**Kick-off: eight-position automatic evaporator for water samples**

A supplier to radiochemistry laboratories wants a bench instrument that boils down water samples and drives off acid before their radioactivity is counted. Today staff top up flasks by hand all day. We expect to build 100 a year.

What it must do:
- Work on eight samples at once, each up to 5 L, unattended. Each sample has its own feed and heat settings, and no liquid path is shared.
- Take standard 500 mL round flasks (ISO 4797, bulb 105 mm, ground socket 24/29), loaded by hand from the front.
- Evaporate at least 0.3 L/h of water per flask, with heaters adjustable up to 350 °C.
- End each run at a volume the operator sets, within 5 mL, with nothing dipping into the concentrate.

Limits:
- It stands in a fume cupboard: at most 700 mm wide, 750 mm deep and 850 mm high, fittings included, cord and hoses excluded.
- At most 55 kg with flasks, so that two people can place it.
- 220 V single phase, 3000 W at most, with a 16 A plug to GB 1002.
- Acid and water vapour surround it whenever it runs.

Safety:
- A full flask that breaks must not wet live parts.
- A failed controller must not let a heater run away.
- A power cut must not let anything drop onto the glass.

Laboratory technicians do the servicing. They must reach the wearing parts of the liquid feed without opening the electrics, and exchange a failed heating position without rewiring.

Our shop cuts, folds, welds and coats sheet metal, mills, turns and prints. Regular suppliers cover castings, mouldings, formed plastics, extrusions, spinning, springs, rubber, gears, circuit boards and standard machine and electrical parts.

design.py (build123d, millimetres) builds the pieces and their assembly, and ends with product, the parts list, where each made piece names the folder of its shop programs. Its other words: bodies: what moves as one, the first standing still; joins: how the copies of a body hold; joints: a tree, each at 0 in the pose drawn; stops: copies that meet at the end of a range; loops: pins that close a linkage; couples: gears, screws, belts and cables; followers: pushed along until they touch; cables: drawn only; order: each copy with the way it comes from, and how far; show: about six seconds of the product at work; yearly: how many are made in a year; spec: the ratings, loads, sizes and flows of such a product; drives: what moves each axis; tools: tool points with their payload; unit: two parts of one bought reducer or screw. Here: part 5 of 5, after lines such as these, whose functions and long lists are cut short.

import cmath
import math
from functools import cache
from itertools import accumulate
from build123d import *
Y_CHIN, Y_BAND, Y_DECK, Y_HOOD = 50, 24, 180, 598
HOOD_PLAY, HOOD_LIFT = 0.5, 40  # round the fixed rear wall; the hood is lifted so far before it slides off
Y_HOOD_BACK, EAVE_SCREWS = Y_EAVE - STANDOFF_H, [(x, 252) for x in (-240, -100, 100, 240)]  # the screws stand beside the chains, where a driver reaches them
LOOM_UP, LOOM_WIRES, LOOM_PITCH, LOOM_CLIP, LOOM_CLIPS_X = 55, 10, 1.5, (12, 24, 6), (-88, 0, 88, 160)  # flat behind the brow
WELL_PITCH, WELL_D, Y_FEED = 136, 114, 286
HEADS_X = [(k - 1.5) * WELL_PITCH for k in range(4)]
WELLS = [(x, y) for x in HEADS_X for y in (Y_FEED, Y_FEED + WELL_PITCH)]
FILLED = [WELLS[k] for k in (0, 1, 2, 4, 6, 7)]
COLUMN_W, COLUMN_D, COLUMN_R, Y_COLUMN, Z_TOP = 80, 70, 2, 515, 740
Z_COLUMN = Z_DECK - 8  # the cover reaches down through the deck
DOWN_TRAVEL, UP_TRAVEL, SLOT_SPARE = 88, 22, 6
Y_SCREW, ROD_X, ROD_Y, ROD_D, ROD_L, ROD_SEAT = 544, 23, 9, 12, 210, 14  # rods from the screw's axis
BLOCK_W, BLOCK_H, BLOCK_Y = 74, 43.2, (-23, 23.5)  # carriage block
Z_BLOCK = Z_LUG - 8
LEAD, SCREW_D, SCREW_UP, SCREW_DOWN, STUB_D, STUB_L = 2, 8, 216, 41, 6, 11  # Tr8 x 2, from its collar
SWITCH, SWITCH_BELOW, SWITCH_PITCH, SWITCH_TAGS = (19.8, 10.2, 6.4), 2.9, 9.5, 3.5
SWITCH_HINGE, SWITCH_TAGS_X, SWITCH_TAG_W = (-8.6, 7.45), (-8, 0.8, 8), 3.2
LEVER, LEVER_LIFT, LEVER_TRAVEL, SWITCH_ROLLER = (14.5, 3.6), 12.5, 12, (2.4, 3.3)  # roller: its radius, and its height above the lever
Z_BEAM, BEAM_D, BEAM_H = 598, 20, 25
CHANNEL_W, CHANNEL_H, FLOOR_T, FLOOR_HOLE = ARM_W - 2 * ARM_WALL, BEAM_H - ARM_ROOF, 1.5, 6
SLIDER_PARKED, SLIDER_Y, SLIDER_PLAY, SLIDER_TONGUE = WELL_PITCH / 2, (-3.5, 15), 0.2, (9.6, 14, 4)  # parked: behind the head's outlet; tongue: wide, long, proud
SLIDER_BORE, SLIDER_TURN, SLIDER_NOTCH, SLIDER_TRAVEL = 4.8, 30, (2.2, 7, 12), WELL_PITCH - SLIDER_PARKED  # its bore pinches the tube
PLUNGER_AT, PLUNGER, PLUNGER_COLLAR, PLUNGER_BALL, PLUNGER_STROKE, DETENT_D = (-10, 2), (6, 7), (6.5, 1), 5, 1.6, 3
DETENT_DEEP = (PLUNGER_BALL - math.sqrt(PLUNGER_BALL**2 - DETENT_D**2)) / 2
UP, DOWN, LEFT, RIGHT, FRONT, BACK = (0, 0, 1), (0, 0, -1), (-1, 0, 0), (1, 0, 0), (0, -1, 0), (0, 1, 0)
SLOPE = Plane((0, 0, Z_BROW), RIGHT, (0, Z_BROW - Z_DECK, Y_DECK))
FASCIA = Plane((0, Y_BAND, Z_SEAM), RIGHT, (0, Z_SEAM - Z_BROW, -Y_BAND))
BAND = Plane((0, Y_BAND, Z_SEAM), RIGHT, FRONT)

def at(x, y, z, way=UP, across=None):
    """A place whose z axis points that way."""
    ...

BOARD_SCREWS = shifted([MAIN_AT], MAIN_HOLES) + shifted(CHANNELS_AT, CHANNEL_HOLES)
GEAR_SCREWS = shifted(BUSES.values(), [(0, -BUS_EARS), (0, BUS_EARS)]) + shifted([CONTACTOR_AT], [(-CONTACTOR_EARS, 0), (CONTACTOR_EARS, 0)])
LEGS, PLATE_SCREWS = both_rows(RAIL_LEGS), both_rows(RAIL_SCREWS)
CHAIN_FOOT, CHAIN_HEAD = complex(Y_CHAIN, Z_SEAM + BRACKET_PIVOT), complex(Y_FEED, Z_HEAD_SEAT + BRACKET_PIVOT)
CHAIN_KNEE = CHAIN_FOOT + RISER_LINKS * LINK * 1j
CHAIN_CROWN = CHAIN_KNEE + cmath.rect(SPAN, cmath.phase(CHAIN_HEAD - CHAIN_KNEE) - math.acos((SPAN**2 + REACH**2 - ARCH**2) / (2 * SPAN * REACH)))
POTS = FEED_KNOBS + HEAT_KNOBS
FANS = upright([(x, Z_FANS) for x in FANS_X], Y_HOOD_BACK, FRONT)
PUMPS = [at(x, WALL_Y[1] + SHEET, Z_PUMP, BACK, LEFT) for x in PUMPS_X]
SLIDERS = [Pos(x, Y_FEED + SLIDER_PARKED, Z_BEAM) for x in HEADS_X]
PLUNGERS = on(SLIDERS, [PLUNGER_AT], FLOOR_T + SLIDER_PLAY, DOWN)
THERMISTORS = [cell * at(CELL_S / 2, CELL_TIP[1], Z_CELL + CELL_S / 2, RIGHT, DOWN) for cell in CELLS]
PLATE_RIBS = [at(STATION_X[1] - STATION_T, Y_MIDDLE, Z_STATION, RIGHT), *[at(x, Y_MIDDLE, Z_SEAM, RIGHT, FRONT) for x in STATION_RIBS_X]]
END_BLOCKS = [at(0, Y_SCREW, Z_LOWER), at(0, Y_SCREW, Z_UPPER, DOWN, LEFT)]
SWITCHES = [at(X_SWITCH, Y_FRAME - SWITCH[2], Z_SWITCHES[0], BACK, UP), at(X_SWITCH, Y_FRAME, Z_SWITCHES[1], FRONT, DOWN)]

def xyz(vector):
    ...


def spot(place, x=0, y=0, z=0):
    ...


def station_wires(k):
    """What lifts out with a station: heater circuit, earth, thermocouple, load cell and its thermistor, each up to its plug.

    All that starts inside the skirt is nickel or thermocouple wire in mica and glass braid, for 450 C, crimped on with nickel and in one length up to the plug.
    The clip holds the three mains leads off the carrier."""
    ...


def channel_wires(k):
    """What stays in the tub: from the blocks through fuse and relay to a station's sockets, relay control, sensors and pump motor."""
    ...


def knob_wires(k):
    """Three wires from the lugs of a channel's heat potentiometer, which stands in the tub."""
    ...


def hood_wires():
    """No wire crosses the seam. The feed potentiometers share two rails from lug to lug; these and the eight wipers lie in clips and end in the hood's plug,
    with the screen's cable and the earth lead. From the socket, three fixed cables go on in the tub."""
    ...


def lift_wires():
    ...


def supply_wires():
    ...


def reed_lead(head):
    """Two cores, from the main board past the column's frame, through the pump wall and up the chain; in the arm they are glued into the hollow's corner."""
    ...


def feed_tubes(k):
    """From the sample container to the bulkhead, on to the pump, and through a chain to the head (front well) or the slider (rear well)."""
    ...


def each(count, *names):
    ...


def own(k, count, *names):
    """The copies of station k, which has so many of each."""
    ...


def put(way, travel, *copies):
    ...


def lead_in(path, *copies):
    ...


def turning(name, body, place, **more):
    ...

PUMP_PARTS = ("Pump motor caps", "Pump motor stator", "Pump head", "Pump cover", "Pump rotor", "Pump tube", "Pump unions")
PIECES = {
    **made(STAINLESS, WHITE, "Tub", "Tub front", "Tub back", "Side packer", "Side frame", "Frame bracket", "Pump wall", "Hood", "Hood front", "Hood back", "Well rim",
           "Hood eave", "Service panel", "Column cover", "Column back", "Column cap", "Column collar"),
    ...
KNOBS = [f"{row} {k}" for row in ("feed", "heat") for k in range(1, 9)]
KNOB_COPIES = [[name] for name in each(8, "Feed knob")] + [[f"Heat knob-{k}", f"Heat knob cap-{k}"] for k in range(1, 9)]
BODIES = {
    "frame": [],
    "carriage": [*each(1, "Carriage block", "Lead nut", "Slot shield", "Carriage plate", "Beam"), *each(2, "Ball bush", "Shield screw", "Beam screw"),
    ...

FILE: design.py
CLINCHED = {
    "Tub-1": [*each(len(BOARD_SCREWS), "Board standoff"), *each(len(GEAR_SCREWS), "Switchgear standoff"), "Earth stud-1"],
    "Tub back-1": each(8, "Ledge nut") + each(4, "Panel nut"), "Frame bracket-1": each(2, "Tie nut"), "Hood back-1": each(4, "Eave standoff"),
    "Tub front-1": each(2, "Connector stud"), "Hood front-1": ["Earth stud-2", *each(4, "Connector stud")[2:]],
    "Side frame-1": each(4, "Side nut")[2:], "Side frame-2": each(2, "Side nut"), "Pump wall-1": each(16, "Pump nut"), "Tray keeper-1": ["Keeper nut-1"],
}
# The coupling's, the rods' and the lead nut's screws and the overload stops are set with thread locker.
# Each overload stop is set on the finished station, with a thin spanner from the side, until it just touches under the insert and a weight of 5.5 kg.
# The heater nuts are run up until their springs are 13 long, which leaves 4 of travel either way.
JOINS = [
    # Corner seams are TIG welded and ground flush before coating; the well rims are tacked from below; side frames, packers, frame bracket and pump wall
    # are stitch welded, and the pump wall's seam is then sealed. The cups' skirts, the trough's dam, the column's collar and back,
    # the eaves and the foot of the hood's back are welded tight all along.
    *[[name, "Tub-1", "weld"] for name in ["Tub front-1", "Tub back-1", "Pump wall-1", *each(2, "Side packer")]],
    *[[f"Side frame-{k}", f"Side packer-{k}", "weld"] for k in (1, 2)],
    *[[name, "Tub back-1", "weld"] for name in ("Hood back-1", "Frame bracket-1", "Pump wall-1")],
    *[[name, "Hood-1", "weld"] for name in ["Hood front-1", *each(2, "Hood eave"), *each(8, "Well rim")]],
    *[[name, "Column cover-1", "weld"] for name in ("Column back-1", "Column cap-1", "Column collar-1")],
    ["Column collar-1", "Column back-1", "weld"], ["Collar seal-1", "Column collar-1", "glue"], ["Grommet-1", "Pump wall-1", "snap"],
    *[[name, "Hood-1", "snap"] for name in each(2, "Handle")],
    *[[name, "Hood front-1", "glue"] for name in each(len(LOOM_CLIPS_X), "Loom clip")],
    *[[name, "Station plate-1", "weld"] for name in ["Plate stud-1", *each(len(PLATE_RIBS), "Plate rib"), *each(16, "Base stud")]],
    *[[name, f"Cup-{k}", "weld"] for k in range(1, 9) for name in own(k, 1, "Cup skirt") + own(k, 4, "Cup stud") + own(k, 3, "Pillar stud")],
    *[[f"Thermistor-{k}", f"Load cell-{k}", "glue"] for k in range(1, 9)],
    *[[name, sheet, "press"] for sheet, names in CLINCHED.items() for name in names],
    *[[f"Glide washer-{k + 1}", f"Side frame-{k // 2 + 1}", "glue"] for k in range(4)],
    *[[f"{name}-{k}", f"{seat}-{k}", how] for k in range(1, 5)
      for name, seat, how in (("Detent plunger", "Tube slider", "press"), ("Slider magnet", "Tube slider", "glue"), ("Reed switch", "Arm", "glue"))],
    *[[f"Bearing outer ring-{k}", f"End block-{block}", "press"] for k, block in ((1, 1), (2, 1), (3, 2))],
    # The inner rings are push fits, 0.008 tight at most: collar and locknut hold the lower two, and the top one floats on the thread's crests
    *[[name, "Lead screw-1", "press"] for name in each(3, "Bearing inner ring")],
    *[[f"Tube grip-{k}", f"Arm-{k}", "press"] for k in range(1, 5)],
    *[[f"Circlip-{k + 1}", f"Ball bush-{k % 2 + 1}", "snap"] for k in range(4)],
    *[[parts[0], f"Potentiometer shaft-{k}", "press"] for k, parts in enumerate(KNOB_COPIES, 1)],
    *[[f"Insert-{k}", f"Cup-{k}", "rests"] for k in range(1, 9)],
    *[[f"Liner-{k}", name, "rests"] for k in range(1, 9) for name in own(k, 3, "Heater washer")],
    *[[f"Flask-{k}", f"Insert-{WELLS.index(well) + 1}", "rests"] for k, well in enumerate(FILLED, 1)],
]

JOINTS = [
    {"name": "lift", "type": "slide", "on": "frame", "moves": "carriage", "at": [0, Y_SCREW + ROD_Y, Z_BLOCK + BLOCK_H / 2], "axis": UP, "range": [-DOWN_TRAVEL, UP_TRAVEL]},
    turning("lead screw", "lift screw", END_BLOCKS[0]),
    *[{"name": f"outlet {k}", "type": "slide", "on": "carriage", "moves": f"outlet {k}", "at": xyz(spot(place, 0, sum(SLIDER_Y) / 2, CHANNEL_H / 2)), "axis": BACK,
       "range": [0, SLIDER_TRAVEL], "holds_by": [f"Detent ball-{k}", f"Arm floor-{k}"]} for k, place in enumerate(SLIDERS, 1)],
    *[{"name": f"detent {k}", "type": "slide", "on": f"outlet {k}", "moves": f"detent ball {k}", "at": xyz(spot(place)), "axis": UP,
       "range": [SLIDER_PLAY + DETENT_DEEP - PLUNGER_STROKE, SLIDER_PLAY + DETENT_DEEP]} for k, place in enumerate(PLUNGERS, 1)],
    *[turning(f"pump {k}", f"pump rotor {k}", place) for k, place in enumerate(PUMPS, 1)],
    *[turning(f"fan {k}", f"fan rotor {k}", place) for k, place in enumerate(FANS, 1)],
    *[turning(name, f"switch lever {k}", place * at(*SWITCH_HINGE, SWITCH[2] / 2, DOWN), range=[0, LEVER_TRAVEL])
      for k, (name, place) in enumerate(zip(("low switch", "home switch"), SWITCHES), 1)],
    *[turning(knob, f"{knob} knob", place * at(0, 0, 0, DOWN), range=[0, 300], holds_by=[f"Potentiometer shaft-{k}", f"Potentiometer-{k}"])
      for k, (knob, place) in enumerate(zip(KNOBS, POTS), 1)],
    *[turning(f"chain knee {k}", f"span {k}", at(x, CHAIN_KNEE.real, CHAIN_KNEE.imag, RIGHT)) for k, x in enumerate(HEADS_X, 1)],
    *[turning(f"chain crown {k}", f"arch {k}", at(x, CHAIN_CROWN.real, CHAIN_CROWN.imag, RIGHT), on=f"span {k}") for k, x in enumerate(HEADS_X, 1)],
]


def knob_steps(first, way, opening, *knobs):
    pots = range(first, first + 8)
    return [lead_in([way * -40, Vector(opening) * 150], [f"{name}-{k}" for name in ("Potentiometer", "Potentiometer shaft", "Potentiometer seal") for k in pots]),
            put(way, 15, [f"Potentiometer nut-{k}" for k in pots]), put(way, 20, each(8, *knobs))]


def station_steps(k):
    return [{"group": f"clamp {k}", "steps": [
                {"put": own(k, 1, "Heater clamp")}, put(DOWN, 10, own(k, 1, "Cut-out cap", "Cut-out", "Cut-out tabs")), put(DOWN, 25, own(k, 2, "Cut-out screw"))]},
            {"group": f"cup {k}", "steps": [
                {"put": own(k, 1, "Cup")}, put(DOWN, 10, own(k, 4, "Cup stud"), own(k, 3, "Pillar stud")), put(DOWN, 55, own(k, 1, "Cup skirt")),
                put(DOWN, 45, own(k, 1, "Heater", "Heater terminals", "Thermocouple")), put(DOWN, 45, f"@clamp {k}"),
                put(DOWN, 45, own(k, 3, "Heater spring"), f"Cup nut-{k}"), put(DOWN, 45, own(k, 1, "Liner")),
                put(DOWN, 45, own(k, 3, "Heater washer"), f"Cup tag-{k}"), put(DOWN, 45, own(k, 3, "Heater nut"), f"Cup lock washer-{k}"),
                put(DOWN, 45, f"Cup nut-{8 + k}"), put(DOWN, 45, own(k, 3, "Pillar"))]},
            {"group": f"base {k}", "steps": [{"put": own(k, 1, "Cell base")}, put(UP, 12, own(k, 1, "Overload stop"))]},
            {"group": f"station {k}", "steps": [
                {"put": own(k, 1, "Load cell")}, put(Plane(THERMISTORS[k - 1]).z_dir, 5, own(k, 1, "Thermistor")), put(UP, 10, own(k, 1, "Cell insulator")),
                put(UP, 10, own(k, 1, "Carrier")), put(UP, 10, own(k, 2, "Carrier washer"), own(k, 1, "Lead clip")), put(UP, 25, own(k, 2, "Carrier screw")),
                put(DOWN, 15, own(k, 1, "Clip screw")), put(UP, 10, own(k, 1, "Clip nut")), put(UP, 30, f"@cup {k}"), put(DOWN, 30, own(k, 3, "Pillar screw")),
                put(DOWN, 10, own(k, 1, "Cell shim")), put(DOWN, 10, f"@base {k}"), put(DOWN, 25, own(k, 2, "Cell screw"))]}]


def rail_steps(k):
    return {"group": f"rail {k}", "steps": [
        {"put": [f"Socket rail-{k}"]}, put(UP, 30, each(8, "Heater socket", "Sensor socket", "Fuse holder")[k - 1::2]), put(DOWN, 30, each(24, "Socket nut")[k - 1::2])]}


EARTHING = ("tag", "lock washer", "nut")
ORDER = [
    {"group": "bracket", "steps": [{"put": ["Frame bracket-1"]}, put(BACK, 40, each(2, "Tie nut"))]},
    {"group": "rear wall", "steps": [{"put": ["Hood back-1"]}, put(FRONT, 10, CLINCHED["Hood back-1"])]},
    {"group": "chin", "steps": [{"put": ["Tub front-1"]}, put(UP, 12, CLINCHED["Tub front-1"])]},
    {"group": "ledge", "steps": [
        {"put": ["Tub back-1"]}, put(DOWN, 120, each(8, "Ledge nut")), put(FRONT, 70, each(4, "Panel nut")), put(FRONT, 40, "@bracket"), put(UP, 20, "@rear wall")]},
    {"group": "wall", "steps": [{"put": ["Pump wall-1"]}, put(FRONT, 12, each(16, "Pump nut"))]},
    *[{"group": f"side {k}", "steps": [{"put": [f"Side frame-{k}"]}, put(way, 5, CLINCHED[f"Side frame-{k}"]), put(-Vector(way), 5, f"Side packer-{k}")]}
      for k, way in ((1, RIGHT), (2, LEFT))],
    {"put": ["Tub-1"]}, put(DOWN, 12, CLINCHED["Tub-1"]), put(UP, 120, "@wall"),
    put(UP, 120, "@ledge"), put(FRONT, 60, "@chin"), put(UP, 20, "@side 1", "@side 2"),
    put(FRONT, 10, "Grommet-1"), lead_in([(0, 0, -15), (0, 45, 0), (0, 0, 60)], "Hood socket-1"), put(DOWN, 10, each(2, "Connector nut")),
    put(LEFT, 5, each(2, "Glide washer")), put(RIGHT, 5, each(4, "Glide washer")[2:]),
    lead_in([(0, 0, 5), (0, -45, 0), (0, 0, 230)], "Drip tray-1"), lead_in([(0, 0, 35), (0, 55, 0)], "Drip tray-2"),
    put(DOWN, 12, each(2, "Drain elbow")), lead_in([(0, 0, 25), (0, -30, 0), (0, 0, 200)], "Drain bolt-1"), lead_in([(0, 0, 45), (0, 45, 0)], "Drain bolt-2"),
    put(DOWN, 25, each(4, "Foot stud", "Foot")), put(UP, 130, each(4, "Foot nut")), *[put(UP, 130, f"Earth {name}-1") for name in EARTHING],
    {"group": "keeper", "steps": [{"put": ["Tray keeper-1"]}, put(RIGHT, 45, "Keeper nut-1")]},
    lead_in([(15, 0, 0), (0, 0, 210)], "@keeper"),
    put(LEFT, 25, each(8, "Bulkhead"), "Keeper screw-1"), put(RIGHT, 25, each(8, "Bulkhead nut")),
    put(BACK, 15, "Cord gland-1"), lead_in([(0, -70, 0), (0, 0, 120)], "Gland nut-1", each(1, "Breaker", "Breaker rocker", "Breaker terminals")),
    put(BACK, 12, each(2, "Breaker screw")), put(UP, 40, "Mains plug-1", "Plug pins-1"),
    put(FRONT, 40, "Stop button-1"), lead_in([(0, 35, 0), (0, 0, 150)], "Stop button nut-1"),
    *knob_steps(9, BAND.z_dir, UP, "Heat knob", "Heat knob cap"),
    {"group": "relays", "steps": [
        {"put": ["Heat sink-1"]}, put(UP, 20, each(8, "Relay base", "Relay", "Relay terminals"), "Earth tag-4"),
        put(UP, 35, each(16, "Relay screw"), "Earth lock washer-4"), put(UP, 35, "Earth screw-1")]},
    put(UP, 130, "@relays", each(1, "Power supply", "Supply strip", "Supply terminals", "Contactor", "Contactor terminals", "Main board"),
        each(2, "Channel board"), each(3, "Distribution block", "Distribution bar")),
    put(UP, 55, each(len(BOARD_SCREWS), "Board screw"), each(len(GEAR_SCREWS), "Switchgear screw")), put(DOWN, 12, each(4, "Supply screw", "Sink screw")),
    lead_in([(0, -15, 0), (0, 0, 130)], each(2, "Fan frame", "Fan rotor"), "Speaker frame-1", "Speaker cone-1"),
    put(BACK, 15, each(8, "Fan screw"), each(4, "Speaker screw")), put(FRONT, 20, each(4, "Speaker nut")),

    {"group": "carriage", "steps": [
        {"put": ["Carriage block-1"]}, put(UP, 55, each(2, "Ball bush")),
        put(DOWN, 10, "Circlip-1", "Circlip-2"), put(UP, 10, "Circlip-3", "Circlip-4"),
        put(DOWN, 120, "Lead screw-1", "Lead nut-1"),
        lead_in([(0, 0, -15), (-50, 0, 0)], "Nut screw-1", "Nut screw-2"), lead_in([(0, 0, -15), (50, 0, 0)], "Nut screw-3", "Nut screw-4"),
        # The first bearing is pressed up to the screw's collar by its inner ring, with a slotted anvil behind the collar.
        put(DOWN, 60, "Bearing outer ring-1", "Bearing inner ring-1")]},
    {"group": "upper block", "steps": [
        {"put": ["End block-2"]}, put(UP, 10, "Bearing outer ring-3", "Bearing inner ring-3"), put(DOWN, 15, "Buffer stud-3", "Buffer-3", "Buffer stud-4", "Buffer-4")]},
    {"group": "guide", "steps": [
        {"put": ["End block-1"]}, put(UP, 15, each(2, "Buffer stud", "Buffer")),
        # A stepped fork presses on the collar and the first bearing's outer ring together; a flat anvil backs the block and both rings of the second.
        put(DOWN, 10, "Bearing outer ring-2", "Bearing inner ring-2"), put(UP, 70, "@carriage"), put(DOWN, 25, "Locknut-1"),
        put(UP, 180, each(2, "Guide rod")), put(UP, 60, "@upper block"),
        put(LEFT, 10, "Rod screw-1", "Rod screw-4"), put(RIGHT, 10, "Rod screw-2", "Rod screw-3")]},
    {"group": "motor", "steps": [
        {"put": ["Motor plate-1"]}, put(DOWN, 30, each(1, "Lift motor caps", "Lift motor stator", "Lift motor shaft")),
        put(UP, 20, each(4, "Motor screw")), put(UP, 15, "Coupling-1"), put(LEFT, 12, "Coupling screw-1")]},
    {"group": "lift", "steps": [
        {"put": ["Column frame-1"]}, put(DOWN, 10, "Column foot-1"), put(DOWN, 30, each(2, "Frame screw")),
        put(FRONT, 10, each(2, "Limit switch", "Switch lever", "Switch tags")), put(FRONT, 12, each(4, "Switch screw")),
        put(FRONT, 60, "@guide"), put(DOWN, 15, "@motor"), put(BACK, 25, each(6, "Block screw")), put(LEFT, 12, "Coupling screw-2"),
        put(FRONT, 10, "Slot shield-1"), put(FRONT, 10, each(2, "Shield screw"))]},
    {"put": ["@lift"], "path": [[0, 0, 50], [0, -20, 0], [0, 0, 210]]}, put(DOWN, 20, each(4, "Column screw")), lead_in([(0, -100, 0), (0, 0, 150)], each(2, "Tie screw")),

    put(BACK, 100, each(8, *PUMP_PARTS)), put(BACK, 60, each(16, "Pump screw")), put(BACK, 8, "Service panel-1"), put(BACK, 12, each(4, "Panel screw")),

    # The tub is wired up to the sockets while it lies open between the rails; the trough then goes on, and each station is plugged in from above.
    rail_steps(1), rail_steps(2), put(UP, 130, each(4, "Leg")), put(DOWN, 15, each(4, "Leg screw")), put(UP, 40, "@rail 1", "@rail 2"), put(UP, 15, each(8, "Leg screw")[4:]),
    {"group": "trough", "steps": [
        {"put": ["Station plate-1"]}, put(UP, 30, "Plate rib-1", "Plate stud-1", each(16, "Base stud")), put(DOWN, 10, each(len(PLATE_RIBS), "Plate rib")[1:])]},
    put(UP, 130, "@trough"), put(UP, 12, each(len(PLATE_SCREWS), "Plate screw")), *[put(UP, 15, f"Earth {name}-3") for name in EARTHING],
    *[step for k in range(1, 9) for step in station_steps(k)],
    put(UP, 130, [f"@station {k}" for k in range(1, 9)]), put(UP, 130, each(16, "Base nut")), put(UP, 110, each(8, "Heater plug", "Sensor plug")),

    {"group": "cover", "steps": [{"put": ["Column cover-1"]}, put(BACK, 10, "Column back-1"), put(UP, 10, "Column cap-1"), put(DOWN, 10, "Column collar-1"),
                                 lead_in([(0, 0, 2), (0, -90, 0)], "Collar seal-1")]},
    put(UP, Z_TOP - Z_COLUMN, "@cover"), put(BACK, 12, each(2, "Cover screw")), put(FRONT, 15, each(4, "Lug spacer")),
    *[{"group": f"slider {k}", "steps": [{"put": [f"Tube slider-{k}"]}, put(DOWN, 15, own(k, 1, "Detent plunger", "Detent ball")), put(BACK, 5, f"Slider magnet-{k}")]}
      for k in range(1, 5)],
    {"group": "beam", "steps": [
        {"put": ["Beam-1"]}, put(DOWN, 30, each(4, "Arm")), put(DOWN, 20, each(8, "Arm screw")), put(BACK, 20, "Carriage plate-1"), put(BACK, 20, each(2, "Beam screw")),
        put(DOWN, 25, each(4, "Reed switch"), [f"@slider {k}" for k in range(1, 5)]), put(DOWN, 10, each(4, "Arm floor")), put(DOWN, 10, each(8, "Floor screw"))]},
    put(FRONT, 20, "@beam"), put(FRONT, 10, each(4, "Lug washer")), put(FRONT, 35, each(4, "Lug screw")),
    put(UP, 20, each(4, "Tube grip")), put(UP, 20, each(4, "Chain foot", "Chain end")), put(UP, 20, each(8, "Ledge screw", "Head screw")),
    {"put": each(4, "Chain riser", "Chain span", "Chain arch"), "in_place": "opened"},

    # The hood goes on last and comes off first: with the flasks and eight screws out, it is lifted by its handles, which unplugs it, and slides forward past the column.
    {"group": "fascia", "steps": [{"put": ["Hood front-1"]}, put(DOWN, 12, CLINCHED["Hood front-1"])]},
    {"group": "hood", "steps": [
        {"put": ["Hood-1"]}, put(FRONT, 200, "@fascia"), put(DOWN, 15, each(8, "Well rim")), put(BACK, 10, each(2, "Hood eave")),
        put(LEFT, 20, "Handle-1"), put(RIGHT, 20, "Handle-2"), *[put(UP, 12, f"Earth {name}-2") for name in EARTHING],
        put(UP, 12, "Hood plug-1"), put(UP, 10, each(4, "Connector nut")[2:]), put(-FASCIA.z_dir, 10, each(len(LOOM_CLIPS_X), "Loom clip")),
        put(SLOPE.z_dir, 40, each(1, "Screen case", "Screen glass", "Screen gasket")), put(-SLOPE.z_dir, 30, each(2, "Screen clamp")),
        put(-SLOPE.z_dir, 12, each(4, "Screen screw")), *knob_steps(1, FASCIA.z_dir, DOWN, "Feed knob")]},
    lead_in([(0, 0, HOOD_LIFT), (0, -Y_HOOD, 0)], "@hood"), put(BACK, 12, each(len(EAVE_SCREWS), "Eave screw")),
    put(LEFT, 12, "Hood screw-1", "Hood screw-2"), put(RIGHT, 12, "Hood screw-3", "Hood screw-4"),
    put(UP, 70, each(8, "Insert")), put(UP, 70, each(len(FILLED), "Flask")),
]

product = {
    "name": "Automatic evaporator for water samples, eight positions",
    "yearly": 100,
    "pieces": PIECES,
    "bodies": BODIES,
    "joins": JOINS,
    "joints": JOINTS,
    "stops": [{"joint": "lift", "at": -DOWN_TRAVEL, "between": ["Carriage block-1", "Buffer-1"]},
              {"joint": "lift", "at": UP_TRAVEL, "between": ["Carriage block-1", "Buffer-3"]},
              *[{"joint": f"outlet {k}", "at": end, "between": [f"Tube slider-{k}", f"Arm floor-{k}"]} for k in range(1, 5) for end in (0, SLIDER_TRAVEL)]],
    "loops": [{"between": [f"arch {k}", "carriage"], "at": [x, CHAIN_HEAD.real, CHAIN_HEAD.imag], "axis": RIGHT} for k, x in enumerate(HEADS_X, 1)],
    "couples": [{"follows": "lead screw", "drive": "lift", "ratio": -360 / LEAD, "between": ["Lead screw-1", "Lead nut-1"], "unit": True}],
    "followers": [{"joint": name, "between": [f"Switch lever-{k}", "Carriage block-1"], "toward": -1} for k, name in enumerate(("low switch", "home switch"), 1)]
                 + [{"joint": f"detent {k}", "between": [f"Detent ball-{k}", f"Arm floor-{k}"], "toward": -1} for k in range(1, 5)],
    "drives": [
        # At 1 A a phase the steppers hold 0.28 N m, and give 0.2 at 100 rpm and 0.14 at 450: through the screw, at 30 % efficiency, 260 N and 130 N.
        {"joint": "lift", "by": ["Lift motor stator-1", "Lift motor shaft-1"], "rated": 100, "peak": 200, "speed": 15},
        *[{"joint": f"pump {k}", "by": [f"Pump motor stator-{k}", f"Pump rotor-{k}"], "rated": 0.2, "peak": 0.28, "speed": 600} for k in range(1, 9)],
        *[{"joint": f"fan {k}", "by": [f"Fan frame-{k}", f"Fan rotor-{k}"], "rated": 0.003, "peak": 0.005, "speed": 18000} for k in (1, 2)]],
    "tools": [{"on": f"Arm-{k}", "at": [x, Y_FEED, Z_BEAM], "payload_kg": 0.1} for k, x in enumerate(HEADS_X, 1)]
             + [{"on": f"Tube slider-{k}", "at": xyz(spot(place)), "payload_kg": 0.02} for k, place in enumerate(SLIDERS, 1)],
    # 220 V, 14 A: cord, breaker, then the supply (fused inside), and through the contactor the live and neutral blocks, all in 2.5 mm2.
    #   Each heater, 1.6 A: live block, fuse T2.5 A, then in 0.75 mm2 relay, plug, cut-out, heater, plug, neutral block.
    #   Cups and hood (through their plugs), station plate, tub, heat sink and supply go to the earth block, each from a stud or screw of its own.
    #   From its plug on, a station's wire is nickel in mica and glass braid (450 C); in the tub it is copper in PVC.
    #   The thermocouples go on from their sockets in type KX extension cable, so that their cold junctions lie on the channel boards.
    #   The controller lets only seven heaters heat at once and holds each at 350 C at most; its cut-out lies against it, inside the liner, and opens for good at 400 C.
    # 24 V, 8.8 A from the supply: a pair of wires to the main board (1.5 A) and to each channel board (2 A).
    #   Main board: lift driver (1 A a phase, four cores), both limit switches, four reed switches (two cores), eight heat knobs (three wires each),
    #   eight feed knobs (ten cores) and the screen (four) through the hood's connector, the speaker, and switched outputs
    #   for eight relays, two fans and the contactor, which drops when the controller's watchdog resets it.
    #   Channel boards, on a flat cable each: four pump drivers (1 A a phase), four load cells with their thermistors (five cores) and four thermocouples.
    #   A rear well's pump and heater run only while its reed is closed, with the slider over that well; a cell's zero is corrected by its thermistor.
    # 5 V: a converter on each board. The breaker is the mains switch and cuts every drive.
    # The stop button on the front opens the plus leads of all three boards, and the contactor drops with them.
    # The cables of 5 mm are the silicone feed tubes
    "cables": [*supply_wires(), *lift_wires(), *hood_wires(), *map(reed_lead, range(4)),
               *[cable for k in range(8) for cable in station_wires(k) + channel_wires(k) + knob_wires(k) + feed_tubes(k)]],
    "order": ORDER,
    "show": [{"move": {**{f"outlet {k}": SLIDER_TRAVEL for k in range(1, 5)}, **{knob: 180 for knob in KNOBS}}, "seconds": 1},
             {"move": {"lift": -DOWN_TRAVEL}, "seconds": 1.5},
             {"move": {**{f"pump {k}": 720 for k in range(1, 9)}, "fan 1": 1440, "fan 2": 1440}, "seconds": 1.5, "steady": True},
             {"move": {"lift": UP_TRAVEL}, "seconds": 1.7},
             {"move": {"lift": 0, **{f"outlet {k}": 0 for k in range(1, 5)}, **{knob: 0 for knob in KNOBS}}, "seconds": 0.8}],
    "spec": {"grams": 46500, "volts": 220, "watts": 3000, "hot": {name: 350 for name in each(8, "Heater")},
             "work": [{"drive": "lift", "by": "motor", "out": "lift", "travel": DOWN_TRAVEL + UP_TRAVEL, "newtons": 40, "rated": 100}]},
}
